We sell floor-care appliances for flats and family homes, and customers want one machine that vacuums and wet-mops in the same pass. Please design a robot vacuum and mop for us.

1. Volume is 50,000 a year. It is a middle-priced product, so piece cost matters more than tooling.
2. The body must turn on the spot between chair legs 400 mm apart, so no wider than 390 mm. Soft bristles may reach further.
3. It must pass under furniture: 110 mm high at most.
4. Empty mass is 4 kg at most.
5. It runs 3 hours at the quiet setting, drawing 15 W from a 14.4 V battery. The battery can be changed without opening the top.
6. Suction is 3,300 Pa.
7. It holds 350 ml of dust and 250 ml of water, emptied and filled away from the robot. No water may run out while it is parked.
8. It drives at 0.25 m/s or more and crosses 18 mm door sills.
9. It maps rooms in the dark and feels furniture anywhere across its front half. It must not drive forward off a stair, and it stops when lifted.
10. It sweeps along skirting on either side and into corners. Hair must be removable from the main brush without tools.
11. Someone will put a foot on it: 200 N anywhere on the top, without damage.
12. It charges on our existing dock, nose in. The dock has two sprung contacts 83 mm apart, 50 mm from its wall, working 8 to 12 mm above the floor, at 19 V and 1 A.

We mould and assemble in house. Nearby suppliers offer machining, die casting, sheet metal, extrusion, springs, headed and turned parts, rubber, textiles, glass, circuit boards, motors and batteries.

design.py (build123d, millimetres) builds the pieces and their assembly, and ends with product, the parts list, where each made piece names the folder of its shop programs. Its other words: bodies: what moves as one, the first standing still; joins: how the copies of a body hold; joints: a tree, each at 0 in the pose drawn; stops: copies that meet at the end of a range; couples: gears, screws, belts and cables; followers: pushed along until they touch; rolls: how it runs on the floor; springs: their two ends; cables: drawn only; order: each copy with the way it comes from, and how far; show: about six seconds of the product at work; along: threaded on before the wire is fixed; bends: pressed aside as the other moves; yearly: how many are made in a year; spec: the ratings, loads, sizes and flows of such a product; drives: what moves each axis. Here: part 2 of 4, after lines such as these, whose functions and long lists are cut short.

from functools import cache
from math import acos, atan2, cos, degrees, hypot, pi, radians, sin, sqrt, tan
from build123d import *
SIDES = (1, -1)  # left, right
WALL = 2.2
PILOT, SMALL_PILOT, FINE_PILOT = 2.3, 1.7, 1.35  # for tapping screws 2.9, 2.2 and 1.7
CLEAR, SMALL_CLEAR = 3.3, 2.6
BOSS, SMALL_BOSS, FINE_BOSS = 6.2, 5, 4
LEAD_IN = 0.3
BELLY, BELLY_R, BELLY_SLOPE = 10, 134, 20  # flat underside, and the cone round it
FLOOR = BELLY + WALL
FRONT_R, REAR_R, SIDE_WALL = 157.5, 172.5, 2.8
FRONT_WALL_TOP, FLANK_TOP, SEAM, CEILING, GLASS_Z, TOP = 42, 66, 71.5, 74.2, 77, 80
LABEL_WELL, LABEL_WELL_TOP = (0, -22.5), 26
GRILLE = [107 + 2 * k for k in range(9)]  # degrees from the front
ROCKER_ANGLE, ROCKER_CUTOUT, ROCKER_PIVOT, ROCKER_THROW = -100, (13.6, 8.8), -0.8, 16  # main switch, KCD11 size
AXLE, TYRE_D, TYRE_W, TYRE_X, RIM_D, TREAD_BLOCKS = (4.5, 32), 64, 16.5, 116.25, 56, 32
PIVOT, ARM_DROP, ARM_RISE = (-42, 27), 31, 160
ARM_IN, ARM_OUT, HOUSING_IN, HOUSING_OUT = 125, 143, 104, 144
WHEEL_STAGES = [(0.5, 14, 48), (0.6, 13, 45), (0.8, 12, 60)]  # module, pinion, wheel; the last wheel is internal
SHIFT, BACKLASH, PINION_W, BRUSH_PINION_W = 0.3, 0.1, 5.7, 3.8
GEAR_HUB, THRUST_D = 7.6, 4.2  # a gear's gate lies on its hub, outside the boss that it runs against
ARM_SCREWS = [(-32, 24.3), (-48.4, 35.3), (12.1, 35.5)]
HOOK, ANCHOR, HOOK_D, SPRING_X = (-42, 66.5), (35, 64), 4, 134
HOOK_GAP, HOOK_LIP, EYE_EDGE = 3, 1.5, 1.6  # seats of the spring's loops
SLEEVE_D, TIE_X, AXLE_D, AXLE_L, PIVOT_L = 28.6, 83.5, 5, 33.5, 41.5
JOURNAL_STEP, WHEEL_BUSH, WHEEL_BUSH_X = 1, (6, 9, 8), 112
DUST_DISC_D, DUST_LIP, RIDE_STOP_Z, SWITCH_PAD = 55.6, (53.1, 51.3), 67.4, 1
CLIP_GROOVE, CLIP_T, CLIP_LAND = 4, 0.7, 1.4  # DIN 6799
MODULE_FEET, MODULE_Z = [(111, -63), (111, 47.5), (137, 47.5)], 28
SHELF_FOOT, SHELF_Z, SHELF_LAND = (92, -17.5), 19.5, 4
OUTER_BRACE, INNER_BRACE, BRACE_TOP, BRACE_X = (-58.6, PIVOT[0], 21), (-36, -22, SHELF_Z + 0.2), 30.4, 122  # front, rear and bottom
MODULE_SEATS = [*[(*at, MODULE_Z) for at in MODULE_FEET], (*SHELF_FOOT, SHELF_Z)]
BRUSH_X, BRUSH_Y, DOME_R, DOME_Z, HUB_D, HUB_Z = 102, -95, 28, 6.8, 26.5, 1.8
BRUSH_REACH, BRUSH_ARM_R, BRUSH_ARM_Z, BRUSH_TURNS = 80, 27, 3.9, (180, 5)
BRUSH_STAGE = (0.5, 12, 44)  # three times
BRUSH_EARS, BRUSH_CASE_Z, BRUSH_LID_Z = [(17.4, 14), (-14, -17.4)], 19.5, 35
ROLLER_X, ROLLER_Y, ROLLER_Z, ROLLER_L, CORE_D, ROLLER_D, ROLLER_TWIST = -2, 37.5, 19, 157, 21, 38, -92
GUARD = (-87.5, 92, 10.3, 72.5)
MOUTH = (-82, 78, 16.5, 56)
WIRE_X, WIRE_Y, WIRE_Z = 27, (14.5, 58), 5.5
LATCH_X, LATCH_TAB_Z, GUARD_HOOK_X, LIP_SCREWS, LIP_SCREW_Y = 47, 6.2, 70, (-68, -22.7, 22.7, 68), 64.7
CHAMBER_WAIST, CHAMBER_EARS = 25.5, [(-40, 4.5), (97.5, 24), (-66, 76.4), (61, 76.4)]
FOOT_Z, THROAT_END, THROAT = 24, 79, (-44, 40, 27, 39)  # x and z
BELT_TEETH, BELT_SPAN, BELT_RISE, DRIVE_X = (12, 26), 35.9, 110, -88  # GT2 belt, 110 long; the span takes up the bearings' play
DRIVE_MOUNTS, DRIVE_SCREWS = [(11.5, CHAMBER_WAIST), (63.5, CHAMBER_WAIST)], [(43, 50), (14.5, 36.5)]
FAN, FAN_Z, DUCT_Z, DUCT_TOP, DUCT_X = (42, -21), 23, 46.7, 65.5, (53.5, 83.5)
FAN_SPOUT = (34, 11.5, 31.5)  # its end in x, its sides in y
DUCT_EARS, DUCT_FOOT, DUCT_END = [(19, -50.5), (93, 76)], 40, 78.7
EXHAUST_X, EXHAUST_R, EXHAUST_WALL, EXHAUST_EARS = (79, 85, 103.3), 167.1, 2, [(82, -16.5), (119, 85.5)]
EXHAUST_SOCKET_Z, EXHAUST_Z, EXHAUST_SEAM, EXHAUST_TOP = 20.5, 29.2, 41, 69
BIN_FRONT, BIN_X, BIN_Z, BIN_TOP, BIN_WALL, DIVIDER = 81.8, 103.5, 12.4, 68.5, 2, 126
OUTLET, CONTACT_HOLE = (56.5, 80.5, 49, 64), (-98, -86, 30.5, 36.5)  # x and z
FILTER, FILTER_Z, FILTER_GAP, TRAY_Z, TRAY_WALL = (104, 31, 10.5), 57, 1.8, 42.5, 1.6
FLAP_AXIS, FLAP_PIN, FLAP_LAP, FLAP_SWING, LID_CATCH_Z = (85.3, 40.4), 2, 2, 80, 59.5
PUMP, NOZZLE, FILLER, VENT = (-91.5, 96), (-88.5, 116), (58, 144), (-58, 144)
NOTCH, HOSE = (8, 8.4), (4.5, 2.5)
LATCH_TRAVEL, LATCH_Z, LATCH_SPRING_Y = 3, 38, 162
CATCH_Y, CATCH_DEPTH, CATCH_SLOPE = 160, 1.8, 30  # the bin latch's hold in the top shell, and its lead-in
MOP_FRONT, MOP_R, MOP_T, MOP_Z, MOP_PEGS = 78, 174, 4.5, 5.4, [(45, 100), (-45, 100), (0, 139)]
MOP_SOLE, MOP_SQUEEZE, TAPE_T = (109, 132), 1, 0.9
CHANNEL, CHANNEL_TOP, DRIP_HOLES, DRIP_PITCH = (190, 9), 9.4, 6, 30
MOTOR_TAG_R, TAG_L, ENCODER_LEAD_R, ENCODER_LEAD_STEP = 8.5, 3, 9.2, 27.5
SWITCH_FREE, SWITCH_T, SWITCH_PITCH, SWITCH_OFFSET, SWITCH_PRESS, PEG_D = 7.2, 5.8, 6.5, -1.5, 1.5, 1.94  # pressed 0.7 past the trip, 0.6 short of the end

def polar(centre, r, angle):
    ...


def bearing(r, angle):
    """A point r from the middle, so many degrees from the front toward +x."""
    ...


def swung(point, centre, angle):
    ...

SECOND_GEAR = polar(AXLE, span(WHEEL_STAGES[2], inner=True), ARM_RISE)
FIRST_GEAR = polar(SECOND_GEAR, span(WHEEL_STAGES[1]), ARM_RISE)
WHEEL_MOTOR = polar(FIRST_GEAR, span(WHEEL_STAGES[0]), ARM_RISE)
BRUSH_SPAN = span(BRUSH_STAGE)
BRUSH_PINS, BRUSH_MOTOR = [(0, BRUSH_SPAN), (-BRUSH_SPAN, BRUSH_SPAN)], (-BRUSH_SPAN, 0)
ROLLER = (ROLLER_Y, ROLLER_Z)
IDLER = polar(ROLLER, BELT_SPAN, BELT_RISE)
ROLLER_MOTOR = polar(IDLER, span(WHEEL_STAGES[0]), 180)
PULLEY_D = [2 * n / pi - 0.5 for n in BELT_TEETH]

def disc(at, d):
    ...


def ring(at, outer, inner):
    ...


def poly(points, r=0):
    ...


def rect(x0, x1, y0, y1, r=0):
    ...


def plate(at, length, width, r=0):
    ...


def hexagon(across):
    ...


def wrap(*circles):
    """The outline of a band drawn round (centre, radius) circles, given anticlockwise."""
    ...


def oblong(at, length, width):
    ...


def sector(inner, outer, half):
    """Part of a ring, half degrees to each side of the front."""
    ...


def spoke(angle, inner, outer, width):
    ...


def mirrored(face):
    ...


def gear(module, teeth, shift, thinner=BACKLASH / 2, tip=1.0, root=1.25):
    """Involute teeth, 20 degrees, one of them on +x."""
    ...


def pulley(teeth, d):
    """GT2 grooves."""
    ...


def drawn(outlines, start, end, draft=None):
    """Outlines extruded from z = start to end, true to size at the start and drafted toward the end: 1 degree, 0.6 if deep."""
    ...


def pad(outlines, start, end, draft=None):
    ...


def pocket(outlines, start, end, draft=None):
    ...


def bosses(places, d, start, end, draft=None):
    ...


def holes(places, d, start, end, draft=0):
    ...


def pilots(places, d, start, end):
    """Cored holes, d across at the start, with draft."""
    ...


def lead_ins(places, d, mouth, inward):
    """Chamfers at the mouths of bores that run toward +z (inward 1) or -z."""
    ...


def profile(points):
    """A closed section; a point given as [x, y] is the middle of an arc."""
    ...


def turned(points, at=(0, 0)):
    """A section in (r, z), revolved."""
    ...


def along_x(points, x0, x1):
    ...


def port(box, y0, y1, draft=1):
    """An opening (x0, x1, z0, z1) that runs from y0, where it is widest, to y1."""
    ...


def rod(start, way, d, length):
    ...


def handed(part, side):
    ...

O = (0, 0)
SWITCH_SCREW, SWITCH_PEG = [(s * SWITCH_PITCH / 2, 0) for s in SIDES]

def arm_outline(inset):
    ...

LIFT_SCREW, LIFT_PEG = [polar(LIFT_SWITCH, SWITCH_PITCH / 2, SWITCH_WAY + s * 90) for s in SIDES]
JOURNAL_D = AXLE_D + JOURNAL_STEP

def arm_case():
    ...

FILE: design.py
@cache
def arm_cover():
    rim = ARM_OUT - 2
    with BuildPart() as cover:
        pad(arm_outline(0.25), rim, ARM_OUT, 0)
        lap = arm_outline(1.9) - arm_outline(2.9) - [disc(at, 7.4) for at in ARM_SCREWS] - [disc(at, 12) for at in (AXLE, PIVOT)]
        pad([f for f in lap.faces() if f.area > 6], rim, rim - 1.5, 0)  # the lap keeps dust out
        bosses([SECOND_GEAR], 6.6, rim, rim - 5)
        bosses([FIRST_GEAR], THRUST_D, rim, rim - 2, 0)
        holes([SECOND_GEAR], 2.97, rim - 5, ARM_OUT - 1)
        holes([FIRST_GEAR], 2.1, rim - 2, ARM_OUT - 1)
        holes([PIVOT], JOURNAL_D + 0.2, rim, ARM_OUT)
        holes([AXLE], AXLE_D + 0.1, rim, ARM_OUT)
        holes(ARM_SCREWS, SMALL_CLEAR, rim, ARM_OUT)
        lead_ins([SECOND_GEAR], 2.97, rim - 5, 1)
        lead_ins([FIRST_GEAR], 2.1, rim - 2, 1)
        lead_ins([PIVOT], JOURNAL_D + 0.2, ARM_OUT, -1)
        lead_ins([AXLE], AXLE_D + 0.1, rim, 1)
    return cover.part


def foot_cores():
    """Screw holes and flat seats in the housing's feet."""
    return [rod((y, z - 1, x), (0, 1, 0), CLEAR, 4) + rod((y, z + 2.2, x), (0, 1, 0), 6, 80) for x, y, z in MODULE_SEATS]


def anchor_eye():
    """The spring's loop passes through this eye in the anchor's rib; it is cored from above, through the hood."""
    eye = plate((SPRING_X, ANCHOR[0] + EYE_EDGE + HOOK_GAP / 2), HOOK_GAP, HOOK_GAP, 0.5)
    return across(1, O, 0).inverse() * drawn(eye, ANCHOR[1] - 2.5, 110, -0.6)[0]


def brace(front, rear, bottom):
    """A box rib's section."""
    return rect(front, rear, bottom, BRACE_TOP, 1.5) - rect(front + WALL, rear - WALL, bottom + WALL, BRACE_TOP - WALL, 1)


@cache
def wheel_housing():
    face, short, shelf_edge = HOUSING_IN + WALL, 2.25, SHELF_FOOT[0] - SHELF_LAND
    with BuildPart() as housing:
        pad(poly([(-66.5, FLOOR + 0.2), (42.9, FLOOR + 0.2), (42.9, MODULE_Z), (52, MODULE_Z), (52, MODULE_Z + 3), (42.9, 40), (42.9, 72.7), (-56, 72.7), (-66.5, 60)]), HOUSING_IN, face, 0)
        hood = rect(-60, 42.9, 0, 72.7) - rect(-70, 40.3, -10, 70.1, 7) & rect(-55, 50, 21, 80)
        pad(hood - (rect(36, 50, 66, 80) - disc((33.3, 63.1), 19.2)), face, HOUSING_OUT)
        pad(rect(41, 52, MODULE_Z - 0.05, MODULE_Z + 2.9), face, HOUSING_OUT - 2)
        pad(rect(-66.5, -58, MODULE_Z - 0.05, MODULE_Z + 2.6), face, 116)
        bosses([PIVOT], 10.4, face, ARM_IN - 0.2)
        # a shelf and two box ribs tie the pivot to the feet before and behind it, and hold the wheel square against the spring
        pad(rect(-66.4, SHELF_FOOT[1] + SHELF_LAND, SHELF_Z - 0.1, SHELF_Z + 2.4), HOUSING_IN, shelf_edge)
        pad(brace(*INNER_BRACE), HOUSING_IN, shelf_edge)
        pad(brace(*OUTER_BRACE), face, BRACE_X)
        bosses([ANCHOR], HOOK_D + 0.4, face, SPRING_X + 6)
        pad(rect(ANCHOR[0], 41, ANCHOR[1] - 1.1, ANCHOR[1] + 1.1), face, SPRING_X + 6)
        add(anchor_eye(), mode=Mode.SUBTRACT)
        pad([rect(AXLE[0] + s * 4.5 - 1.1, AXLE[0] + s * 4.5 + 1.1, RIDE_STOP_Z - 0.2, 71.4) for s in SIDES], face, ARM_IN + 4.5)  # ribs over the axle stop the arm at ride height
        # the end of this slot stops it at full drop
        ends = [swung(WHEEL_MOTOR, PIVOT, a) for a in (-1, -ARM_DROP / 2, short - ARM_DROP)]
        with BuildSketch(Plane.XY.offset(HOUSING_IN)):
            SlotArc(Edge.make_three_point_arc(*ends), 30)
        extrude(amount=WALL, mode=Mode.SUBTRACT)
        pad(poly([(-66.4, SHELF_Z + 1), (-64.4, SHELF_Z + 1), (-64.4, 59.2), (-55, 70.6), (-8, 70.6), (-8, 72.6), (-56, 72.6), (-66.4, 60)]), HOUSING_IN, HOUSING_IN - 6)  # rib round the slot
        bosses([LIFT_SCREW, LIFT_PEG], FINE_BOSS, HOUSING_IN, HOUSING_IN - SWITCH_PAD, 0)
        bosses([LIFT_PEG], PEG_D, HOUSING_IN, HOUSING_IN - 5, 0)
        holes([LIFT_SCREW], FINE_PILOT, HOUSING_IN - SWITCH_PAD, face)
        holes([PIVOT], AXLE_D - 0.05, ARM_IN, ARM_IN - 8.5)
        lead_ins([PIVOT], AXLE_D - 0.05, ARM_IN - 0.2, -1)
        pilots([PIVOT], AXLE_D + 0.7, HOUSING_IN, ARM_IN - 8.5)
        add(foot_cores(), mode=Mode.SUBTRACT)
    return housing.part


def make_arm_case(side):
    return handed(arm_case(), side)


def make_arm_cover(side):
    return handed(arm_cover(), side)


def make_wheel_housing(side):
    return handed(wheel_housing(), side)


def pinion_of(stage):
    return gear(stage[0], stage[1], SHIFT)


def wheel_of(stage):
    return gear(stage[0], stage[2], -SHIFT)


def flatted(d):
    """A motor shaft's section where its flat is, 0.5 deep."""
    return disc(O, d) - rect(d / 2 - 0.5, d, -d, d)


def make_pinion(stage, shaft, width):  # pressed on the flat of its motor's shaft
    with BuildPart() as pinion:
        pad(pinion_of(stage), 0, width, 0)
        pocket(flatted(shaft - 0.03), 0, width, 0)
    return pinion.part


def make_first_gear():
    with BuildPart() as cluster:
        pad(pinion_of(WHEEL_STAGES[1]), 0, 6.2, 0)
        pad(wheel_of(WHEEL_STAGES[0]), 6.2, 10.2, 0)
        pocket(ring(O, 19.4, GEAR_HUB), 10.2, 8, 0)
        bosses([O], GEAR_HUB, 8, 11.2)
        holes([O], 2.2, 0, 12)
        lead_ins([O], 2.2, 0, 1)
    return cluster.part


def make_second_gear():  # its pinion reaches out of the arm into the wheel
    with BuildPart() as cluster:
        pad(pinion_of(WHEEL_STAGES[2]), 0, 7.7, 0)
        bosses([O], 12.5, 10.2, 7.7)
        pad(wheel_of(WHEEL_STAGES[1]), 10.2, 16, 0)
        bosses([O], 6.2, 16, 18.6)
        pocket(ring(O, 22, 6.2), 16, 12.2)
        pocket(ring(O, 9.2, 6.4), 12.2, 9.2)
        pilots([O], 3.45, 0, 16)
        holes([O], 3.12, 16, 19)
        lead_ins([O], 3.12, 18.6, -1)
    return cluster.part


def rim_section(tight=0):
    r = RIM_D / 2 - tight
    return [(r - 0.15, -8), (r, -1.6), (r + 0.9, -1), (r + 0.9, 1), (r, 1.6), (r - 0.15, 8)]


def make_wheel():
    module, _, teeth = WHEEL_STAGES[2]
    with BuildPart() as wheel:
        add(turned([(0, -8), *rim_section(), (0, 8)]))
        pocket(gear(module, teeth, SHIFT, -BACKLASH * 1.5, 1.25, 0.85), 8, 0.2, 0)  # internal teeth
        holes([O], DUST_LIP[0] + 0.6, 8, 6.5)  # labyrinth round the arm's lip
        holes([O], RIM_D - 4.6, -8, -1.7, 1)
        bosses([O], 12.6, 0, 8.1)
        bosses([O], 13, -1, -4.25)
        pad([spoke(60 * k, 6, RIM_D / 2 - 2, 1.5) for k in range(6)], -1.5, -4)
        holes([O], WHEEL_BUSH[1] - 0.05, -5, 3.75)  # for a sintered bush 6 x 9 x 8
        holes([O], JOURNAL_D + 0.6, 0, 9)
        lead_ins([O], WHEEL_BUSH[1] - 0.05, -4.25, 1)
    return wheel.part


def make_tyre():
    r, w = TYRE_D / 2, TYRE_W / 2
    seat = rim_section(0.55)  # stretched 2 % onto the rim
    with BuildPart() as tyre:
        add(turned([(seat[0][0], -w), (r - 1.4, -w), (r - 0.3, -w + 1), [r, 0], (r - 0.3, w - 1), (r - 1.4, w), (seat[0][0], w), *seat[-2:0:-1]]))
        add([turned([(r - 0.7, s * 3.9), (r + 1, s * 3.2), (r + 1, s * 5.3), (r - 0.7, s * 4.6)]) for s in SIDES], mode=Mode.SUBTRACT)
        chevron = poly([(-1.6, -4.2), (1.2, 0), (-1.6, 4.2), (-0.4, 4.2), (2.4, 0), (-0.4, -4.2)])
        slashes = [poly([(1, s * 4.3), (-1.4, s * 9), (0.2, s * 9), (2.6, s * 4.3)]) for s in SIDES]
        grooves = [Solid.extrude(Plane.XZ.offset(r - 0.8) * f, (0, -2, 0)) for f in (chevron, *slashes)]
        add([Rot(Z=360 * k / TREAD_BLOCKS) * g for k in range(TREAD_BLOCKS) for g in grooves], mode=Mode.SUBTRACT)
    return tyre.part


def make_encoder_board():  # soldered on the motor's tags
    with BuildPart() as board:
        pad(ring(O, 23, 4), 0, 1, 0)
        holes([(0, s * MOTOR_TAG_R) for s in SIDES], 1.45, 0, 1)
    return board.part


def coil(outer, wire, length):
    with BuildPart() as spring:
        pad(ring(O, outer, outer - 2 * wire), 0, length, 0)
    return spring.part


SPRING_TILT = degrees(atan2(ANCHOR[1] - HOOK[1], ANCHOR[0] - HOOK[0]))
SPRING_ENDS = [polar(HOOK, 0.07 - HOOK_D / 2, SPRING_TILT), polar(ANCHOR, EYE_EDGE, SPRING_TILT)]  # its loops reach round the pegs, and bear on their far sides
WHEEL_SPRING = (6.5, 0.8, hypot(*[b - a for a, b in zip(*SPRING_ENDS)]))  # outside, wire, fitted length inside the hooks
LATCH_SPRING = (6.5, 0.5, LATCH_Z + 12 - BIN_Z - BIN_WALL - 14)


# Side brushes


def brush_case_outline(grow):
    return rect(-BRUSH_SPAN - 12 - grow, 12 + grow, -12 - grow, BRUSH_SPAN + 12 + grow, 12 + grow)


def brush_flange():
    return brush_case_outline(1.8) + [wrap((e, 3.4), ((e[0] * 0.7, e[1]) if e[0] > 0 else (e[0], e[1] * 0.7), 4)) for e in BRUSH_EARS]


BRUSH_MOTOR_SCREWS = [(BRUSH_MOTOR[0] + s * 8.5, 0) for s in SIDES]
BRUSH_GEAR_Z = [BRUSH_CASE_Z + 2.2, BRUSH_CASE_Z + 6.6]


def make_brush_case():
    floor = BRUSH_CASE_Z + 1.7
    with BuildPart() as case:
        pad(brush_case_outline(1.8), BRUSH_LID_Z - 2, BRUSH_CASE_Z)
        pad(brush_flange(), BRUSH_LID_Z - 2, BRUSH_LID_Z, 0)
        pocket(brush_case_outline(0.2), BRUSH_LID_Z, floor)
        bosses([O], 11, BRUSH_CASE_Z, 9.6)
        bosses([O], 11, floor, floor + 0.3, 0)
        bosses([BRUSH_MOTOR], 3.2, floor, BRUSH_GEAR_Z[1] + 3.8)  # keeps the pinion on its shaft
        for at, z in zip(BRUSH_PINS, BRUSH_GEAR_Z):
            bosses([at], 4.6, floor, z - 0.2)
            lead_ins([at], 2, z - 0.2, -1)
        holes([O], 7.35, floor + 0.3, 9, 0.6)
        holes(BRUSH_PINS, 2, 30, BRUSH_CASE_Z + 0.7)
        holes(BRUSH_EARS, CLEAR, 30, 40)
    return case.part


def make_brush_lid():
    with BuildPart() as lid:
        pad(brush_flange(), BRUSH_LID_Z, BRUSH_LID_Z + 2, 0)
        pad((brush_case_outline(0.05) - brush_case_outline(-1)) & rect(-8, 20, -20, 8), BRUSH_LID_Z, BRUSH_LID_Z - 1.2, 0)
        bosses([O], 4.4, BRUSH_LID_Z, BRUSH_GEAR_Z[0] + 4.2)
        for at, z in zip(BRUSH_PINS, BRUSH_GEAR_Z):
            bosses([at], THRUST_D, BRUSH_LID_Z, z + 7.7)
            lead_ins([at], 2.1, z + 7.7, 1)
        holes(BRUSH_PINS, 2.1, 25, BRUSH_LID_Z + 1.2)
        holes([BRUSH_MOTOR], 6.3, 30, 40)
        holes(BRUSH_MOTOR_SCREWS, 2.3, 30, 40)
        holes(BRUSH_EARS, CLEAR, 30, 40)
    return lid.part


def make_brush_gear():
    with BuildPart() as cluster:
        pad(pinion_of(BRUSH_STAGE), 0, 4.5, 0)
        pad(wheel_of(BRUSH_STAGE), 4.5, 7.5, 0)
        pocket(ring(O, 17.6, GEAR_HUB), 7.5, 6.2, 0)
        holes([O], 2.2, 0, 8)
        lead_ins([O], 2.2, 0, 1)
    return cluster.part


def make_brush_shaft():
    z = BRUSH_GEAR_Z[0]
    with BuildPart() as shaft:
        pad(wheel_of(BRUSH_STAGE), z, z + 4, 0)
        pocket(ring(O, 17.6, GEAR_HUB), z + 4, z + 2, 0)
        bosses([O], 7.1, z, 9.2, 0.6)
        pad(plate(O, 4.8, 4.8, 0.5), 9.2, HUB_Z + 3.2)
        pilots([O], 3.4, z + 4, 13.2)
        pilots([O], SMALL_PILOT, HUB_Z + 3.2, 12)
    return shaft.part


def arm_root():
    """The arrow head that keys a brush arm into its hub."""
    half = [(7.2, 0.6), (9.8, 3.6), (10.4, 2.6), (BRUSH_ARM_R - 5, 2.6)]
    return poly([*half, *[(x, -y) for x, y in half[::-1]]])


def make_brush_hub():
    r, z = HUB_D / 2, HUB_Z
    with BuildPart() as hub:
        add(turned([(0, z), (r - 5, z), [r - 1.6, z + 1], (r, z + 3.4), (r, z + 4.6), (4.6, z + 4.6), (4.5, 9), (0, 9)]))
        pocket([Rot(Z=120 * k) * arm_root() for k in range(3)], 0, BRUSH_ARM_Z + 1.4, 0)
        pocket(Rot(Z=20) * plate(O, 5.4, 5.4), 0, z + 2, 0)
        pocket(Rot(Z=20) * plate(O, 4.95, 4.95, 0.5), 9, z + 3.2)
        holes([O], SMALL_CLEAR, 0, 9)
        pocket([Rot(Z=30 + 120 * k + 120) * sector(5.4, r - 2.4, 30) for k in range(3)], z + 4.6, z + 2.2, 0)  # cored
    return hub.part


def tuft_socket(length):
    return Solid.make_box(length, 4, 1.6, Plane((BRUSH_ARM_R - 7, -2, -0.8)))


def make_brush_arm():
    with BuildPart() as arm:
        pad(arm_root(), -1.4, 1.4, 0)
        pad(rect(BRUSH_ARM_R - 5.5, BRUSH_ARM_R, -3.3, 3.3, 0.8), -1.9, 1.9, 0)
        add(tuft_socket(10), mode=Mode.SUBTRACT)
    return arm.part


def make_brush_tuft():
    with BuildPart() as tuft:
        add(tuft_socket(9))
        for k in range(-3, 4):
            root, tip = Vector(BRUSH_ARM_R + 1, k * 0.5, 0), Vector(BRUSH_REACH - abs(k) % 3 * 0.7, k * 1.75, 0.86 - BRUSH_ARM_Z + k % 2 * 0.9)
            add(Solid.make_cone(0.62, 0.85, (tip - root).length, Plane(root, z_dir=tip - root)))
    return tuft.part


# Main roller: it is drawn along z, from the driven end


def twisted(outline, start=2, end=ROLLER_L - 2):
    rate = ROLLER_TWIST / ROLLER_L
    section = Pos(Z=start) * Rot(Z=rate * (start - ROLLER_L / 2)) * outline
    return Solid.extrude_linear_with_rotation(section, (0, 0, start), (0, 0, end - start), rate * (end - start))


BLADE_TURN, BRISTLE_TURN = -96, -70
WIRE_GAPS = [ROLLER_L / 2 + s * WIRE_X for s in SIDES]


def strip_foot(gap=0.0):
    r = CORE_D / 2
    return [(r + 0.6, 2.1 - gap), (r - 0.8 + gap, 0.5), (r - 0.8 + gap, -0.5), (r + 0.6, -2.1 + gap)]


STRIP_END_D = CORE_D + 2.6


def strip_sockets(z):
    """Slots through the end flange at z: each holds down the ends of a blade and a bristle strip"""
    turn = (BLADE_TURN + BRISTLE_TURN) / 2 + ROLLER_TWIST * (z / ROLLER_L - 0.5)
    return [Rot(Z=turn + 90 + 120 * k) * sector(CORE_D / 2 - 0.9, STRIP_END_D / 2 + 0.1, 25) for k in range(3)]


def make_roller_core():
    r, points = CORE_D / 2, []
    for k in range(3):
        for turn in (BLADE_TURN, BRISTLE_TURN):
            points += [swung(p, O, turn + 120 * k) for p in [(r - 0.1, -1.3), (r - 0.8, -0.5), (r - 0.8, 0.5), (r - 0.1, 1.3)]]
        for turn in (-40, -6):  # ribs between the strips
            points += [polar(O, r - 0.1, turn - 14 + 120 * k), list(polar(O, r + 1, turn + 120 * k)), polar(O, r - 0.1, turn + 14 + 120 * k)]
    with BuildPart() as core:
        add(twisted(profile(points)))
        pad(disc(O, 26) - strip_sockets(1), 0, 2, 0)
        holes([O], 16.4, ROLLER_L - 2, 9, 0.55)
        pocket(hexagon(6.35), 0, 7)  # drive socket
        pocket(ring(O, 15, 10.6), 0, 7)
    return core.part


def make_roller_plug():
    with BuildPart() as plug:
        bosses([O], 26, 0, 2, 0)
        pocket(strip_sockets(ROLLER_L - 1), 2, 0, 1)
        pad(ring(O, 16.45, 13), 0, -8, 0.7)
        bosses([O], 6.6, 0, -10)
        holes([O], 2.96, 2, -8.2)
        lead_ins([O], 2.96, 2, -1)
    return plug.part


def make_roller_blade():
    r = ROLLER_D / 2 - 0.5
    foot = strip_foot(0.02)
    with BuildPart() as blade:
        add(twisted(poly([*foot, (CORE_D / 2 + 1.6, -0.8), (r, -0.5), (r, 0.5), (CORE_D / 2 + 1.6, 0.8)]), 0.3, ROLLER_L - 0.3))
        for start, end in ((0, 2.3), (ROLLER_L - 2.3, ROLLER_L)):  # tongues for the flanges' slots
            pocket(ring(O, 50, STRIP_END_D), start, end, 0)
        add([drawn(ring(O, 50, 24.8), z - 1.5, z + 1.5, 0)[0] for z in WIRE_GAPS], mode=Mode.SUBTRACT)  # clear of the guard wires
    return blade.part


def make_bristle_row():
    step = WIRE_X / 8
    places = [ROLLER_L / 2 + step * k for k in range(-21, 22) if abs(k) != 8]
    with BuildPart() as row:
        add(twisted(poly([*strip_foot(0.02), (CORE_D / 2 + 1.2, -1.6), (CORE_D / 2 + 1.2, 1.6)]), 0.3, ROLLER_L - 0.3))
        tuft = Solid.make_cone(1.05, 1.6, (ROLLER_D - CORE_D) / 2 - 0.87, Plane((CORE_D / 2 + 0.8, 0, 0), z_dir=(1, 0, 0)))
        add([Pos(Z=z) * Rot(Z=ROLLER_TWIST * (z / ROLLER_L - 0.5)) * tuft for z in places])
    return row.part


def make_roller_cap():
    with BuildPart() as cap:
        pad(plate(O, 12, 12, 2), 0, 8)
        holes([O], 5.95, 0, 6)  # for a sintered bush 3 x 6 x 6
        lead_ins([O], 5.95, 0, 1)
    return cap.part


def throat():
    return port((THROAT[0] - 0.3, THROAT[1] + 0.3, THROAT[2] - 0.3, THROAT[3] + 0.3), THROAT_END + 0.01, ROLLER_Y + 3, 0.6)


def chamber():
    inner = drawn(rect(DRIVE_X + WALL, 82, ROLLER_Y - 21, ROLLER_Y + 21), FLOOR, ROLLER_Z + 21)[0]
    return inner.fillet(14.2, inner.edges().filter_by(Axis.X).group_by(Axis.Z)[-1])


def drive_slot():
    return along_x([(ROLLER_Y - 8.4, 10), (ROLLER_Y + 8.4, 10), (ROLLER_Y + 8.1, ROLLER_Z), [ROLLER_Y, ROLLER_Z + 8.1], (ROLLER_Y - 8.1, ROLLER_Z)], DRIVE_X - 1, -84)


def drive_mount_cores():
    return [rod((DRIVE_X + 9, *at), (-1, 0, 0), PILOT, 80) for at in DRIVE_MOUNTS]


def make_roller_housing():
    outline, foot = rect(DRIVE_X, 84.2, ROLLER_Y - 23.1, ROLLER_Y + 23.1), FLOOR + 0.2
    cap_box = rect(80, 91.4, ROLLER_Y - 8.3, ROLLER_Y + 8.3)
    with BuildPart() as housing:
        pad(outline, CHAMBER_WAIST, ROLLER_Z + 23.2)
        fillet(housing.edges().filter_by(Axis.X).group_by(Axis.Z)[-1], 16.4)
        pad([outline, cap_box], CHAMBER_WAIST, foot)
        pad(cap_box, CHAMBER_WAIST, ROLLER_Z + 8.3, 0)
        pad(rect(THROAT[0] - 2.4, THROAT[1] + 2.4, ROLLER_Y, THROAT_END - 1), FOOT_Z + 0.6, THROAT[3] + 2.4)
        pad(rect(-61, 53, THROAT_END - 2.6, THROAT_END), CHAMBER_WAIST, SEAM - 1)  # front wall of the bin bay
        pad(rect(-61, 53, THROAT_END - 2.6, THROAT_END), CHAMBER_WAIST, FOOT_Z, 0)
        ears = [wrap((at, 3.6), ((min(at[0], 87), min(max(at[1], 16), 59) if at[0] < 90 else 33), 4)) for at in CHAMBER_EARS]
        pad(ears, FOOT_Z, FOOT_Z + 2.4, 0)
        add([rod((DRIVE_X, *at), (1, 0, 0), BOSS + 0.6, 11) for at in DRIVE_MOUNTS])
        add(chamber(), mode=Mode.SUBTRACT)
        pocket(rect(78, 89.6, ROLLER_Y - 6.35, ROLLER_Y + 6.35), FLOOR, ROLLER_Z + 6.1)  # the bearing cap's slot
        add([drive_slot(), throat(), *drive_mount_cores()], mode=Mode.SUBTRACT)
        holes(CHAMBER_EARS, CLEAR, 20, 30)
    return housing.part


def belt_case_outline(inset):
    return wrap((ROLLER, 11.6 - inset), (IDLER, 14.9 - inset), (ROLLER_MOTOR, 12.8 - inset))


ROLLER_MOTOR_SCREWS = [(ROLLER_MOTOR[0], ROLLER_MOTOR[1] + s * 8) for s in SIDES]


def make_drive_plate():  # z = 0 is the face on the roller housing
    with BuildPart() as base:
        pad(belt_case_outline(0) + [wrap((at, 3.8), ((ROLLER_Y + (at[0] - ROLLER_Y) / 5, 27), 4)) for at in DRIVE_MOUNTS] + [disc(at, 7.6) for at in DRIVE_SCREWS], -2, 0, 0)
        bosses([ROLLER], 15.8, -2, -5.6)
        bosses([ROLLER], 15.8, 0, 2.4)
        bosses([IDLER], THRUST_D, -2, -2.4, 0)
        pilots([ROLLER], 11.98, -5.6, -1)  # for a sintered bush 8 x 12 x 8
        pilots([ROLLER], 11.96, 2.4, -1)
        holes([ROLLER_MOTOR], 10.1, -2, 0)
        holes(ROLLER_MOTOR_SCREWS, 2.8, -2, 0)
        holes(ROLLER_MOTOR_SCREWS, 5.4, -2, -1.5)
        holes([IDLER], 2, -3, -0.7)
        holes(DRIVE_MOUNTS, CLEAR, -2, 0)
        holes(DRIVE_SCREWS, SMALL_CLEAR, -2, 0)
        lead_ins([ROLLER], 11.98, -5.6, 1)
        lead_ins([IDLER], 2, -2.4, 1)
    return base.part


def make_belt_cover():
    with BuildPart() as cover:
        pad(belt_case_outline(0), -2, -15.3)
        bosses(DRIVE_SCREWS, 6, -2, -15.3)
        pocket(belt_case_outline(1.6) - [disc(at, 5) for at in DRIVE_SCREWS], -2, -13.5)
        bosses([IDLER], 5, -13.6, -13.2, 0)
        bosses([ROLLER_MOTOR], 3.4, -13.6, -8.5)  # keeps the pinion on its shaft
        holes([IDLER], 2.1, -12, -14.75)
        lead_ins([IDLER], 2.1, -13.2, -1)
        pilots(DRIVE_SCREWS, SMALL_PILOT, -2, -13.5)
    return cover.part


def make_idler():  # gear and small pulley; the gear guides the belt's inner edge
    with BuildPart() as idler:
        pad(wheel_of(WHEEL_STAGES[0]), 0, 3.4, 0)
        pocket(ring(O, 19.4, GEAR_HUB), 0, 1.5, 0)
        pad(pulley(BELT_TEETH[0], PULLEY_D[0]), 3.4, 10.4, 0)
        holes([O], 2.2, 0, 11)
        lead_ins([O], 2.2, 0, 1)
    return idler.part


def make_roller_pulley():  # its flange guides the belt's outer edge
    with BuildPart() as output:
        pad(pulley(BELT_TEETH[1], PULLEY_D[1]), -0.9, 5.7, 0)
        bosses([O], 18.4, 5.7, 6.6, 0)
        bosses([O], 7.96, -0.9, -10, 0.6)
        pad(hexagon(6.1), -10, -18)
        bosses([O], 6.8, 6.6, 6.7, 0)
        pocket(ring(O, 11.6, 7), 6.6, 1.2)
        pilots([O], 4.1, 7, -8.5)
        holes([O], 2.4, -8, -16)
    return output.part


def make_belt():
    with BuildPart() as belt:
        loop = lambda grow: wrap((ROLLER, PULLEY_D[1] / 2 + grow), (IDLER, PULLEY_D[0] / 2 + grow))
        pad(loop(0.75) - loop(0), 0, 6, 0)
    return belt.part


GUARD_HOOKS = [ROLLER_X + s * GUARD_HOOK_X for s in SIDES]
GUARD_LATCHES = [ROLLER_X + s * LATCH_X for s in SIDES]
STRIP_HOLES = [(ROLLER_X + x, LIP_SCREW_Y) for x in LIP_SCREWS]
WIRE_HOLES = [(ROLLER_X + s * WIRE_X, y) for s in SIDES for y in WIRE_Y]


def guard_trough():
    return rod((GUARD[0] - 20, *ROLLER), (1, 0, 0), 23.2, 106 - GUARD[0]) & drawn(rect(-120, 85.8, 20, 55), FLOOR + 1, 4)[0]


def catch(points, x, width):
    """A section in (y, z), drafted upward at its sides."""
    return along_x(points, x - width, x + width) & drawn(plate((x, 40), width, 100), BELLY, 30, 3)[0]


def make_guard():
    x0, x1, y0, y1 = GUARD
    with BuildPart() as guard:
        pad(rect(x0 + 0.3, x1 - 0.3, y0 + 0.3, y1 - 0.3, 2.2), BELLY, FLOOR, 0)
        ends = drawn([rect(x0 + 0.3, MOUTH[0], 20, 55), rect(MOUTH[1], 88, 20, 55)], BELLY, 4)
        add([rod((x0, *ROLLER), (1, 0, 0), 27.6, 180) & end for end in ends])  # bulges under the roller's ends
        add(guard_trough(), mode=Mode.SUBTRACT)
        pocket(rect(*MOUTH), BELLY, FLOOR, 0)
        pad(rect(80, 82, ROLLER_Y - 5.5, ROLLER_Y + 5.5), 7, ROLLER_Z - 6.05)  # saddle and end stop for the bearing cap
        pad(rect(85.3, 87.3, ROLLER_Y - 5, ROLLER_Y + 5), 7, ROLLER_Z + 3)
        pocket([rect(x - 13.5, x + 13.5, 69, 80) for x in GUARD_LATCHES], BELLY, FLOOR, 0)
        for x in GUARD_LATCHES:  # hairpin latches
            add(catch([(67.6, FLOOR), (67.9, 22), [71, 24.2], (74.1, 22), (74.4, 16.2), (75.9, 13.1), (75.9, FLOOR + 0.15), (74.4, FLOOR + 0.15), (74.4, BELLY),
                         (73.1, BELLY), (72.8, 21.6), [71, 23], (69.2, 21.6), (69, FLOOR)], x, 22))
            pad(rect(x - 11, x + 11, 73.1, 74.4), BELLY, LATCH_TAB_Z)  # a finger pushes this tab forward
        for x in GUARD_HOOKS:
            add(catch([(y0 + 0.4, FLOOR), (y0 + 0.3, 19.65), (y0 - 1, 19.65), (y0 - 1, 20.2), (y0 + 0.6, 22.2), (y0 + 1.3, 22.2), (y0 + 1.6, FLOOR)], x, 10))
        bosses(STRIP_HOLES, SMALL_BOSS, FLOOR, 17)
        pilots(STRIP_HOLES, SMALL_PILOT, BELLY, 15.8)
        holes(WIRE_HOLES, 1.06, BELLY, FLOOR)
    return guard.part


LIP_SECTION = [(61, 10), (56.6, 10), (52.4, 2.2), (53.2, 1.8), (57.2, 9), (61, 9)]


def make_guard_lip():
    with BuildPart() as lip:
        add(along_x(LIP_SECTION, MOUTH[0], MOUTH[1]))
        pocket([rect(x - 0.9, x + 0.9, 50, y + 0.8) for x, y in WIRE_HOLES[1::2]], 0, BELLY, 0)
    return lip.part


def make_lip_strip():
    with BuildPart() as strip:
        add(along_x([(57.4, 9.1), (61.2, 9.1), (61.2, BELLY), (72.2, BELLY), (72.2, 8.6), (61.5, 6.8), (57.4, 7.6)], GUARD[0] + 0.5, 87.5))
        pocket([rect(x - 13.5, x + 13.5, 69, 80) for x in GUARD_LATCHES], 5, BELLY, 0)
        pocket([plate((x, y - 1), 1.8, 4) for x, y in WIRE_HOLES], 5, BELLY, 0)
        holes(STRIP_HOLES, 4.8, 5, 8.8)
        holes(STRIP_HOLES, SMALL_CLEAR, 5, BELLY)
    return strip.part


WIRE_BEND_R = 2


def bent(points, radius):
    """A path through points in (y, z), with rounded corners."""
    with BuildLine() as path:
        FilletPolyline([(0, *p) for p in points], radius=radius)
    return path.wire()


def make_guard_wire():
    with BuildPart() as wire:
        path = bent([(WIRE_Y[0], FLOOR), (WIRE_Y[0], WIRE_Z), (WIRE_Y[1], WIRE_Z), (WIRE_Y[1], FLOOR)], WIRE_BEND_R)
        sweep(Pos(Z=FLOOR) * disc((0, WIRE_Y[0]), 1), path)
    return wire.part


# Fan duct, bin and mop


def duct_outline(inset, end=DUCT_END):
    x0, x1 = DUCT_X
    return wrap((FAN, 22 - inset), (((x0 + x1) / 2, 40), (x1 - x0) / 2 - inset)) + rect(x0 + inset, x1 - inset, 40, end)


def make_duct():
    with BuildPart() as duct:
        arms = [wrap((DUCT_EARS[0], 3.6), (FAN, 9)), wrap((LABEL_WELL, 3.6), (FAN, 9)), wrap((DUCT_EARS[1], 3.6), ((DUCT_X[1] - 4, DUCT_END - 4.5), 4))]
        pad(duct_outline(0) + arms, DUCT_Z, DUCT_Z + 2, 0)
        pad(duct_outline(0) - duct_outline(2.1, 90), DUCT_Z + 2, DUCT_TOP)
        bosses(DUCT_EARS, 7, DUCT_Z, DUCT_FOOT)
        bosses([LABEL_WELL], BOSS + 0.4, DUCT_Z, LABEL_WELL_TOP + 2)
        holes([FAN], 28, DUCT_Z, DUCT_Z + 2)
        pilots(DUCT_EARS, CLEAR + 0.1, DUCT_Z + 2, DUCT_FOOT)
        pilots([LABEL_WELL], PILOT, LABEL_WELL_TOP, DUCT_Z + 0.5)
    return duct.part


def make_duct_lid():
    with BuildPart() as lid:
        pad(duct_outline(0.15, DUCT_END - 0.05), DUCT_TOP, DUCT_TOP + 2, 0)
        pad(duct_outline(2.1, DUCT_END - 3) - duct_outline(3.3, 90), DUCT_TOP, DUCT_TOP - 1.5, 0)
    return lid.part


def exhaust_plan(inset):
    """From the fan's spout, between roller and wheel housings, to the left grille."""
    mouth, inner, outer = EXHAUST_X
    points = [(mouth, -12.5), (88, -12.5), (outer, 4), (outer, 52.6), (143, 52.6), bearing(180, GRILLE[0] - 2), bearing(180, GRILLE[-1] + 1.6), (108, 71), (93, 71), (inner, 63), (inner, 13.9), (mouth, 13.9)]
    wire = poly(points).outer_wire()
    return Face(wire.offset_2d(-inset, Kind.INTERSECTION) if inset else wire) & disc(O, 2 * (EXHAUST_R - inset))


def spout_notch():
    return drawn(rect(EXHAUST_X[0] - 1, EXHAUST_X[0] + 3, FAN[1] + FAN_SPOUT[1] + 1.3, FAN[1] + FAN_SPOUT[2] - 1.3), FAN_Z + 1.5, EXHAUST_SEAM + 5, -3)


def exhaust_mouth():
    return drawn(Rot(Z=GRILLE[4]) * sector(EXHAUST_R - 4.5, EXHAUST_R + 1.5, 8.4), EXHAUST_SEAM - 0.1, EXHAUST_TOP - EXHAUST_WALL, 3)

def make_exhaust_duct():
    wall, seam = EXHAUST_WALL, EXHAUST_SEAM
    socket = lambda inset: exhaust_plan(inset) & rect(0, 200, -20, 13.9 - inset)
    with BuildPart() as duct:
        pad(exhaust_plan(0), seam, EXHAUST_Z, 0.6)
        pad(socket(0), seam, EXHAUST_SOCKET_Z, 0.6)
        pad([wrap((at, 3.6), ((at[0] + 1, at[1] + 5 * (1 if at[1] < 0 else -1)), 2.4)) for at in EXHAUST_EARS], seam - 2, seam, 0)
        pad(exhaust_plan(wall - 0.95), seam, seam + 1, 0)  # tongue for the weld
        pocket(exhaust_plan(wall), seam, seam + 1, 0)
        pocket(exhaust_plan(wall), seam, EXHAUST_Z + wall, 0.6)
        pocket(socket(wall), seam, EXHAUST_SOCKET_Z + wall, 0.6)
        add(spout_notch(), mode=Mode.SUBTRACT)
        holes(EXHAUST_EARS, CLEAR, seam - 2, seam)
    return duct.part


def make_exhaust_hood():
    with BuildPart() as hood:
        pad(exhaust_plan(0), EXHAUST_SEAM, EXHAUST_TOP)
        pocket(exhaust_plan(EXHAUST_WALL), EXHAUST_SEAM, EXHAUST_TOP - EXHAUST_WALL)
        pocket(exhaust_plan(EXHAUST_WALL - 1), EXHAUST_SEAM, EXHAUST_SEAM + 1.1, 0)
        add(exhaust_mouth(), mode=Mode.SUBTRACT)
    return hood.part


def make_fan_mount():
    with BuildPart() as mount:
        add(turned([(16.6, FAN_Z), (23, FAN_Z), (23, FAN_Z - 2.5), (19.6, FAN_Z - 2.5), (19.5, FAN_Z - 7), (16.6, FAN_Z - 7)]))  # stretched round the motor
    return mount.part


GASKET_T, FOAM_T, FELT_T = 4.5, 4, 5
THROAT_GASKET, OUTLET_GASKET = (THROAT[1] - THROAT[0], THROAT[3] - THROAT[2]), (OUTLET[1] - OUTLET[0], OUTLET[3] - OUTLET[2])
FAN_GASKET, SPOUT_GASKET, FELT_WASHER = (37, 28), (17, 15), (22, 13)
LID_SEAL = (-0.8, 2.2)  # the seal's insets from the bin's wall
FILTER_BAY = [side + 2 * FILTER_GAP for side in FILTER[:2]]
FILTER_AT = (OUTLET[0] - TRAY_WALL - FILTER_BAY[0] / 2, (BIN_FRONT + BIN_WALL + DIVIDER) / 2)
SNOUT_X, SNOUT_Z = (OUTLET[0] - TRAY_WALL, OUTLET[1] + TRAY_WALL), OUTLET[2] - TRAY_WALL


def make_gasket(opening):
    with BuildPart() as gasket:
        pad(plate(O, opening[0] + 8, opening[1] + 8, 3) - plate(O, *opening, 1.5), 0, GASKET_T, 0)
    return gasket.part


def make_washer(size, thickness):
    with BuildPart() as washer:
        pad(ring(O, *size), 0, thickness, 0)
    return washer.part


def make_exhaust_foam():  # lines a grille
    with BuildPart() as foam:
        wall = REAR_R - SIDE_WALL + 0.2
        add(turned([(wall - FOAM_T, 40), (wall, 40), (wall + 0.3, SEAM - 0.5), (wall + 0.3 - FOAM_T, SEAM - 0.5)]))
        add(drawn(sector(150, 190, 9), 39, SEAM, 0), mode=Mode.INTERSECT)
    return foam.part


def make_lid_seal():  # its ends meet the filter tray's snout
    with BuildPart() as seal:
        pad(dust_plan(LID_SEAL[0]) - dust_plan(LID_SEAL[1]) - rect(*SNOUT_X, 70, FILTER_AT[1]), 0, FOAM_T, 0)
    return seal.part


def make_filter_seal():  # stretched round the cartridge, and squeezed between it and the tray
    with BuildPart() as seal:
        pad(plate(O, FILTER_BAY[0] + 0.8, FILTER_BAY[1] + 0.8, 2) - plate(O, FILTER[0] - 0.6, FILTER[1] - 0.6), 0, FOAM_T, 0)
    return seal.part


def make_foam_filter():
    with BuildPart() as foam:
        pad(plate(O, FILTER_BAY[0] + 1, FILTER_BAY[1] + 1, 2) - plate((FILTER_BAY[0] / 2, 0), 7, 15), 0, FOAM_T, 0)
    return foam.part


def bin_plan(inset):
    return rect(-BIN_X + inset, BIN_X - inset, BIN_FRONT + inset, 200) & disc(O, 2 * (REAR_R - 0.4 - inset))


def dust_plan(inset):
    return rect(-80 + inset, BIN_X - BIN_WALL - inset, BIN_FRONT + BIN_WALL + inset, DIVIDER - inset, 2)


def tank_plan(inset):
    return (bin_plan(BIN_WALL + inset) & rect(-200, 200, DIVIDER + 1.8 + inset, 200)) - rect(-14.3 - inset, 14.3 + inset, 152.2 - inset, 200)


def thumb_notch():
    return drawn(rect(-10, 10, 165, 185), LATCH_Z + 6, 90, -3)


def snout_notch():
    return drawn(rect(SNOUT_X[0] - 0.1, SNOUT_X[1] + 0.1, BIN_FRONT - 0.3, BIN_FRONT + 2.6), SNOUT_Z - 0.2, BIN_TOP, -2.5)  # the outlet gasket covers its gap


def bin_ports(depth=3):
    return [port(box, BIN_FRONT - 40, BIN_FRONT + depth, 0) for box in (THROAT, CONTACT_HOLE)]


FLAP_X = (THROAT[0] - FLAP_LAP, THROAT[1] + FLAP_LAP)
FLAP_LUGS = (FLAP_X[0] - 1.4, FLAP_X[1] + 1.4)
PEG_SOCKETS = [*MOP_PEGS, NOZZLE]
PUMP_TOP = BIN_Z + BIN_WALL + 34


def make_bin():
    floor = BIN_Z + BIN_WALL
    with BuildPart() as tub:
        pad(bin_plan(0), BIN_TOP, BIN_Z)
        fillet(tub.edges().group_by(Axis.Z)[0].filter_by(GeomType.CIRCLE), 1.5)
        pump_cell = rect(-BIN_X + BIN_WALL, -81.8, BIN_FRONT + BIN_WALL, DIVIDER, 2)
        pocket([dust_plan(0), tank_plan(0), pump_cell, bin_plan(BIN_WALL) & rect(-12.5, 12.5, 154, 200)], BIN_TOP, floor)
        add([*thumb_notch(), *snout_notch()], mode=Mode.SUBTRACT)
        pocket(plate((PUMP[0] - 3, DIVIDER + 1), NOTCH[0], 6), BIN_TOP, BIN_TOP - NOTCH[1])  # for the suction hose's grommet
        pad(rect(-7, 7, BIN_FRONT - 0.7, BIN_FRONT + 1), BIN_TOP, LID_CATCH_Z, 0.6)  # the dust lid's catch snaps under this
        # the flap's pins snap into two lugs
        pad([rect(x - 1, x + 1, BIN_FRONT + 1.5, FLAP_AXIS[0] + 2.7) for x in FLAP_LUGS], floor, FLAP_AXIS[1] + 1.8)
        pocket([plate((x, FLAP_AXIS[0]), 3, FLAP_PIN - 0.06) for x in FLAP_LUGS], FLAP_AXIS[1], FLAP_AXIS[1] + 2, 0)
        add([rod((x - 1.5, *FLAP_AXIS), (1, 0, 0), FLAP_PIN + 0.16, 3) for x in FLAP_LUGS], mode=Mode.SUBTRACT)
        pad(disc(PUMP, 17.4) + rect(-BIN_X + 1.2, -81, PUMP[1] - 5, PUMP[1] + 5), floor, floor + 8)
        holes([PUMP], 13.92, floor, floor + 8)
        lead_ins([PUMP], 13.92, floor + 8, -1)
        bosses(PEG_SOCKETS, 11.8, floor, floor + 7)
        pad(rect(NOZZLE[0], -81, NOZZLE[1] - 4.2, NOZZLE[1] + 4.2), floor, floor + 7)
        bosses([NOZZLE], 3.1, floor + 7, floor + 13)
        bosses([(0, LATCH_SPRING_Y)], 4.4, floor, floor + 20)
        pad(rect(-5, 5, LATCH_SPRING_Y - 0.9, LATCH_SPRING_Y + 0.9), floor, floor + 14)
        holes(PEG_SOCKETS, 8, BIN_Z, floor + 5, 1)
        holes([NOZZLE], 1.3, floor + 5, floor + 13)
        add(bin_ports(), mode=Mode.SUBTRACT)
    return tub.part


def make_flap():
    """The air lifts it; it is dished rearward, so its weight shuts the inlet. z = 0 is the plane of its pins, which lie on the x axis."""
    drop, seat = FLAP_AXIS[1] - THROAT[2] + FLAP_LAP, FLAP_AXIS[0] - BIN_FRONT - BIN_WALL - 0.48
    with BuildPart() as flap:
        pad(rect(*FLAP_X, 0, drop, 1), -seat, 1.7, 0)
        pocket(rect(FLAP_X[0] + 1.2, FLAP_X[1] - 1.2, 1.2, drop - 1.2), -seat, 0.4, 0)
        add(rod((FLAP_LUGS[0] - 1, 0, 0), (1, 0, 0), FLAP_PIN, FLAP_LUGS[1] - FLAP_LUGS[0] + 2))
    return flap.part


def tray_plan(inset):
    return plate(FILTER_AT, FILTER_BAY[0] + 2 * (TRAY_WALL - inset), FILTER_BAY[1] + 2 * (TRAY_WALL - inset), 2.6 - inset)


def snout_plan(inset):
    return rect(SNOUT_X[0] + inset, SNOUT_X[1] - inset, BIN_FRONT + 0.1 + inset, DIVIDER - LID_SEAL[1] - inset)


def plenum_plan(inset):
    (x, y), (length, width) = FILTER_AT, FILTER_BAY
    return rect(x - length / 2 + inset, OUTLET[1] - 1 - inset, y - width / 2 + inset, y + width / 2 - inset, 1)


def outlet_port():
    return port((OUTLET[0] + 0.3, OUTLET[1] - 0.3, *OUTLET[2:]), BIN_FRONT - 40, BIN_FRONT + 2.5, 0)


def make_filter_tray():
    """Hangs under the dust lid, clear of the dirt. Suction draws the cartridge against its ledge; the clean air leaves through its snout."""
    wall, ledge = TRAY_WALL, FILTER_Z + 1.4
    with BuildPart() as tray:
        pad([tray_plan(0), snout_plan(0)], FILTER_Z + 0.7, BIN_TOP, 0.6)
        pad(tray_plan(0), FILTER_Z + 0.7, TRAY_Z, 0.6)
        pad(snout_plan(0), FILTER_Z + 0.7, SNOUT_Z, 0.6)
        ribs = [rect(x - 0.6, x + 0.6, BIN_FRONT + BIN_WALL + 0.2, FILTER_AT[1] - FILTER_BAY[1] / 2 - 1) for x in (-15, 15)]  # they bear on the bin's wall, and keep the lid's catch home
        pad(ribs, FILTER_Z + 0.7, BIN_TOP - FOAM_T - 1)
        pad(ribs, FILTER_Z + 0.7, FILTER_Z - 2, 8)
        pocket(tray_plan(wall), TRAY_Z, FILTER_Z, 0.6)
        pocket(plenum_plan(0), BIN_TOP, ledge, 0.6)
        pocket(snout_plan(wall), BIN_TOP, OUTLET[2], 0.6)
        pocket(plate(FILTER_AT, FILTER[0] - 3, FILTER[1] - 3, 1), FILTER_Z, ledge, 0)
        add(outlet_port(), mode=Mode.SUBTRACT)
    return tray.part


def dust_lid_outline(gap):
    return rect(-80.9 + gap, BIN_X + 1, BIN_FRONT - 1, DIVIDER + 0.7 - gap)


PLUG_TAB, PLUG_TAB_W = 18, 9


def make_tank_lid():
    hollow = lambda grow: wrap((FILLER, 8.7 + grow), ((FILLER[0] - PLUG_TAB - 4, FILLER[1]), 8 + grow))
    with BuildPart() as lid:
        pad(bin_plan(0) - dust_lid_outline(0), BIN_TOP, BIN_TOP + 2, 0)
        pad(tank_plan(0.15) - tank_plan(1.65) - plate((PUMP[0] - 3, DIVIDER + 3), NOTCH[0] + 2, 6), BIN_TOP, BIN_TOP - 2, 0)
        pad(hollow(1.8), BIN_TOP, BIN_TOP - 3, 0)
        bosses([(PUMP[0] + 4.4, PUMP[1] - 4.4)], 3, BIN_TOP, PUMP_TOP + 0.1)  # keeps the pump in its socket
        pocket(hollow(0), BIN_TOP + 2, BIN_TOP - 0.5, 0)  # takes the plug, its tab and a fingertip
        holes([FILLER], 12, BIN_TOP, BIN_TOP - 3)
        holes([VENT], 9, BIN_TOP + 2, BIN_TOP + 1.6)
        holes([VENT], 3, BIN_TOP, BIN_TOP + 2)
        pocket(rect(-7.3, 7.3, 154.8, CATCH_Y + 0.1), BIN_TOP, BIN_TOP + 2, 0)
    return lid.part


def make_dust_lid():
    leg, barb = BIN_FRONT - 0.8, LID_CATCH_Z - 0.05
    with BuildPart() as lid:
        pad((bin_plan(0) & dust_lid_outline(0.3)) + rect(-15, 15, BIN_FRONT - 2, BIN_FRONT + 2, 1), BIN_TOP, BIN_TOP + 2, 0)  # with a tab for the thumb
        lip = dust_plan(LID_SEAL[1]) - dust_plan(LID_SEAL[1] + 1.3)
        pad(lip - rect(FILTER_AT[0] - FILTER_BAY[0] / 2 - TRAY_WALL, SNOUT_X[1], 70, 130), BIN_TOP, BIN_TOP - 3.7)
        pad(plenum_plan(0.05) - plenum_plan(1.15) - rect(-8, 8, 70, 130), BIN_TOP, BIN_TOP - 1.2, 0)  # tongue for the filter tray's weld
        catch = [(leg - 1.2, BIN_TOP), (leg - 1.05, barb - 3), (leg - 0.2, barb - 3), (leg + 0.75, barb - 0.7), (leg + 0.75, barb - 0.3), (leg + 0.15, barb), (leg, barb), (leg, BIN_TOP)]
        add(along_x(catch, -6, 6) & drawn(plate((0, leg), 12, 6), BIN_TOP, barb - 4)[0])
        pocket([plate((x, 105), 16, 20, 4) for x in (-30, 30)], BIN_TOP + 2, BIN_TOP + 1.4, 0)
    return lid.part


def make_fill_plug():
    with BuildPart() as plug:
        add(turned([(0, 1.8), (8.4, 1.8), (8.4, -0.5), (6.3, -0.5), (6.3, -3.1), (6.8, -3.4), (5.6, -5), (4.2, -5), (4.3, -0.3), (0, -0.3)]))
        pad(oblong((-PLUG_TAB / 2, 0), PLUG_TAB, PLUG_TAB_W), 0.6, 1.8, 0)  # pull tab
    return plug.part


def make_hose_grommet():  # squeezed between hose, notch and tank lid
    with BuildPart() as grommet:
        pad(plate(O, NOTCH[0] + 0.6, NOTCH[1] + 0.6, 0.3), 0, 2.3, 0)
        pad(rect(-NOTCH[0] / 2 - 1, NOTCH[0] / 2 + 1, -NOTCH[1] / 2 - 0.3, NOTCH[1] / 2 + 1, 0.3), -1.4, 0, 0)
        holes([O], HOSE[0] - 0.2, -2, 3)
    return grommet.part


def make_peg_sleeve():  # grips a peg of the mop plate; one seals its water inlet
    with BuildPart() as sleeve:
        pad(ring(O, 8.2, 5.1), 0, 6.8, 0)
    return sleeve.part


def make_latch():
    with BuildPart() as latch:
        body = rect(-11.9, 11.9, 154.6, 168.9) + rect(-9.7, 9.7, 160, 171.8) & disc(O, 2 * REAR_R - 1.6)
        pad(rect(-11.9, 11.9, 154.6, 168.9), LATCH_Z + 10, LATCH_Z, 1)
        pad(body, LATCH_Z + 6 + LATCH_TRAVEL, LATCH_Z + 14)
        pad(body & rect(-9.4, 9.4, 169.6, 180), LATCH_Z + 13.5, LATCH_Z + 16)  # a finger pulls the bin out by this lip
        pad(rect(-11.7, 11.7, 154.7, 158.1), LATCH_Z + 14, BIN_TOP)
        pad(rect(-7, 7, 154.9, 157.7), BIN_TOP, SEAM + CATCH_DEPTH, 0)  # tongue and ribs: 0.1 of play in the tank lid's slot, 0.1 at the shell's rib
        pad(mirrored(rect(4.6, 7, 157, CATCH_Y + 0.1)), LATCH_Z + 14, SEAM + CATCH_DEPTH)
        foot = (154.9, SEAM - 0.8)
        add(along_x([foot, polar(foot, 8, CATCH_SLOPE), (154, TOP), (154, foot[1])], -8, 8), mode=Mode.SUBTRACT)
        pocket(rect(-9.9, 9.9, 156.6, 167), LATCH_Z, LATCH_Z + 12)
        bosses([(0, LATCH_SPRING_Y)], 4.4, LATCH_Z + 12, LATCH_Z + 6)
    return latch.part


def mop_outline(inset):
    face = rect(-200, 200, MOP_FRONT + inset, 200) & disc(O, 2 * (MOP_R - inset))
    return face.fillet_2d(10 - inset, face.vertices().group_by(Axis.Y)[0])


HOOK_TAPES = [(s * 70, 97) for s in SIDES] + [(0, 150)]


def channel_outline(inset):
    return oblong((0, NOZZLE[1]), CHANNEL[0] - 2 * inset, CHANNEL[1] - 2 * inset)


def make_mop_plate():
    top, sole_z = MOP_Z + WALL, MOP_T - MOP_SQUEEZE
    sole = lambda inset: mop_outline(7 + inset) & rect(-200, 200, MOP_SOLE[0] + inset, MOP_SOLE[1] - inset)
    with BuildPart() as carrier:
        pad(mop_outline(2) + rect(-110, 110, MOP_FRONT - 2, MOP_FRONT + 5, 1), MOP_Z, top, 0)
        # its sole presses the wet band of the cloth on the floor: the wheel springs carry 22 N of the robot, and cloth and caster share the rest
        pad(sole(0), MOP_Z, sole_z, 10)
        pocket(sole(1.8), top, sole_z + WALL, 0)
        pad(mop_outline(2.4) - mop_outline(4), top, CHANNEL_TOP, 2)
        pad(channel_outline(-0.05) - channel_outline(1.55), sole_z + WALL, CHANNEL_TOP)  # water channel
        holes([(DRIP_PITCH * (k - (DRIP_HOLES - 1) / 2), NOZZLE[1]) for k in range(DRIP_HOLES)], 1, sole_z, top)  # they open on the cloth
        bosses(MOP_PEGS, 10.4, top, BIN_Z)
        bosses(MOP_PEGS, 5.5, BIN_Z, BIN_Z + 5)
        holes(MOP_PEGS, 6.4, MOP_Z, BIN_Z - 2, 1)
        pilots(MOP_PEGS, 2.6, BIN_Z - 2, BIN_Z + 3.4)
    return carrier.part


def make_channel_cover():  # closes the channel, so that the pump presses the water through its holes
    with BuildPart() as cover:
        pad(channel_outline(0), CHANNEL_TOP, CHANNEL_TOP + 1.4, 0)
        pad(channel_outline(1.55) - channel_outline(2.5), CHANNEL_TOP, CHANNEL_TOP - 0.8, 0)
        bosses([NOZZLE], 5.6, CHANNEL_TOP + 1.4, BIN_Z + 5)
        chamfer(cover.edges().group_by(Axis.Z)[-1], LEAD_IN)
        pilots([NOZZLE], 2.6, CHANNEL_TOP, BIN_Z + 5)
    return cover.part


def make_cloth():
    with BuildPart() as cloth:
        pad(mop_outline(3.4), 0, MOP_T, 0)
    return cloth.part


def make_binding():
    with BuildPart() as binding:
        pad(mop_outline(0) - mop_outline(6), 0.3, MOP_T + 0.4, 0)  # folded round the cloth's edge, which it presses flat
        pocket(mop_outline(3.4), 0, MOP_T, 0)
    return binding.part


# Bought parts


def block(length, width, height, r=0):
    with BuildPart() as part:
        pad(plate(O, length, width, r), 0, height, 0)
    return part.part


def make_screw(d, length, head, height, pointed=True):
    tip = [(0.1 * d, -length), (d / 2, -length + 0.8 * d)] if pointed else [(d / 2, -length)]
    with BuildPart() as screw:
        add(turned([(0, -length), *tip, (d / 2, 0), (head / 2, 0), (head / 2, height * 0.55), (head / 3, height), (0, height)]))
        pocket(plate(O, head / 2, head / 8) + plate(O, head / 8, head / 2), height, height * 0.4, 0)
    return screw.part


def make_clip():
    with BuildPart() as clip:
        pad(ring(O, 9, CLIP_GROOVE) - rect(0, 6, -1.6, 1.6), 0, CLIP_T, 0)
    return clip.part


def make_cable_tie():
    with BuildPart() as tie:
        pad(rect(-4, 4, -14.9, -9.9, 1.2) + rect(3.5, 7.5, -14.9, -10.9, 0.5) - rect(-3, 3, -13.88, -10.9), 0, 2.5, 0)  # its tail is cut off
    return tie.part


def make_dowel(d, length):
    with BuildPart() as dowel:
        bosses([O], d, 0, length, 0)
        chamfer(dowel.edges().filter_by(GeomType.CIRCLE), 0.2)
    return dowel.part


def make_knurled_pin(d, length, knurl):
    with BuildPart() as pin:
        add(make_dowel(d, length))
        pad(poly([polar(O, d / 2 + (0.08 if k % 2 else -0.08), 15 * k) for k in range(24)]), length - knurl, length - 0.4, 0)
    return pin.part


MOTOR_370, MOTOR_310, MOTOR_385, MOTOR_300 = (24.4, 30.8, 2, 6.2, 8.5, 2), (24.4, 18.5, 2, 6.2, 8.5, 2), (27.7, 37.8, 2.3, 10, 8, 2.5), (24.4, 12.3, 2, 6.2, 8.5, 2)


def make_motor(size):
    """A can motor: diameter, length, shaft, boss, screw radius, thread. Its face is at z = 0."""
    d, length, shaft, boss, screw, thread = size
    with BuildPart() as can:
        bosses([O], d, 0, -length, 0)
        fillet(can.edges().group_by(Axis.Z)[-1], 0.8)
        pocket(ring(O, d + 1, d - 0.5), -length + 2, -length + 2.4, 0)
        bosses([O], boss, 0, 1.8, 0)
        pad([plate((0, s * MOTOR_TAG_R), 1.3, 0.5) for s in SIDES], -length, -length - TAG_L, 0)
        holes([O], shaft + 0.06, 2, -length)
        holes([(s * screw, 0) for s in SIDES], thread, 0, -3)
    return can.part


def make_motor_shaft(size, flat, front, tail=0):
    with BuildPart() as shaft:
        bosses([O], size[2], flat, -size[1] - tail, 0)
        pad(flatted(size[2]), flat, front, 0)
    return shaft.part


def make_switch():
    """Subminiature microswitch 12.8 x 6.5 x 5.8: the origin lies between its holes, the plunger points to +y."""
    with BuildPart() as case:
        pad(rect(-6.4, 6.4, -1.5, 5, 0.4), 0, SWITCH_T, 0)
        pad([plate((x, -3.25), 0.5, 3.5) for x in (-5.08, 0, 5.08)], 2.3, 3.5, 0)
        holes([SWITCH_SCREW, SWITCH_PEG], 2, 0, SWITCH_T)
        add(rod((SWITCH_OFFSET, 1.3, SWITCH_T / 2), (0, 1, 0), 1.7, 4), mode=Mode.SUBTRACT)
    return case.part


def make_plunger():
    with BuildPart() as plunger:
        add(rod((SWITCH_OFFSET, 3.5, SWITCH_T / 2), (0, 1, 0), 1.6, SWITCH_FREE - 3.5))
        fillet(plunger.edges().group_by(Axis.Y)[-1], 0.3)
    return plunger.part


def make_rocker_case():
    """The origin lies in the middle of the bezel's seat; z points out of the robot."""
    length, width = ROCKER_CUTOUT[0] - 0.1, ROCKER_CUTOUT[1] - 0.1
    with BuildPart() as case:
        pad(plate(O, length, width), -11, 0, 0)
        pad(plate(O, 15, 10.5, 0.8), 0, 1.2, 0)
        pad(plate(O, length + 1.2, 4), -3.1, -6, 0)  # its latches, behind the wall
        pad([plate((s * 2.5, 0), 0.6, 3.7) for s in SIDES], -11, -15, 0)
        pocket(plate(O, 11, 6.8), 1.2, -6.6, 0)
        add(rod((0, -4, ROCKER_PIVOT), (0, 1, 0), 1.56, 8), mode=Mode.SUBTRACT)
    return case.part


def make_rocker():
    with BuildPart() as rocker:
        section = disc((0, ROCKER_PIVOT), 10.6) & poly([(-6, 1.2 + 6 * tan(radians(ROCKER_THROW))), (0, 1.2), (6, 1.2), (6, -7), (-6, -7)])
        add(Solid.extrude(Plane.XZ.offset(3.3) * section.face(), (0, 6.6, 0)))
        add(rod((0, -3.9, ROCKER_PIVOT), (0, 1, 0), 1.5, 7.8))
    return rocker.part
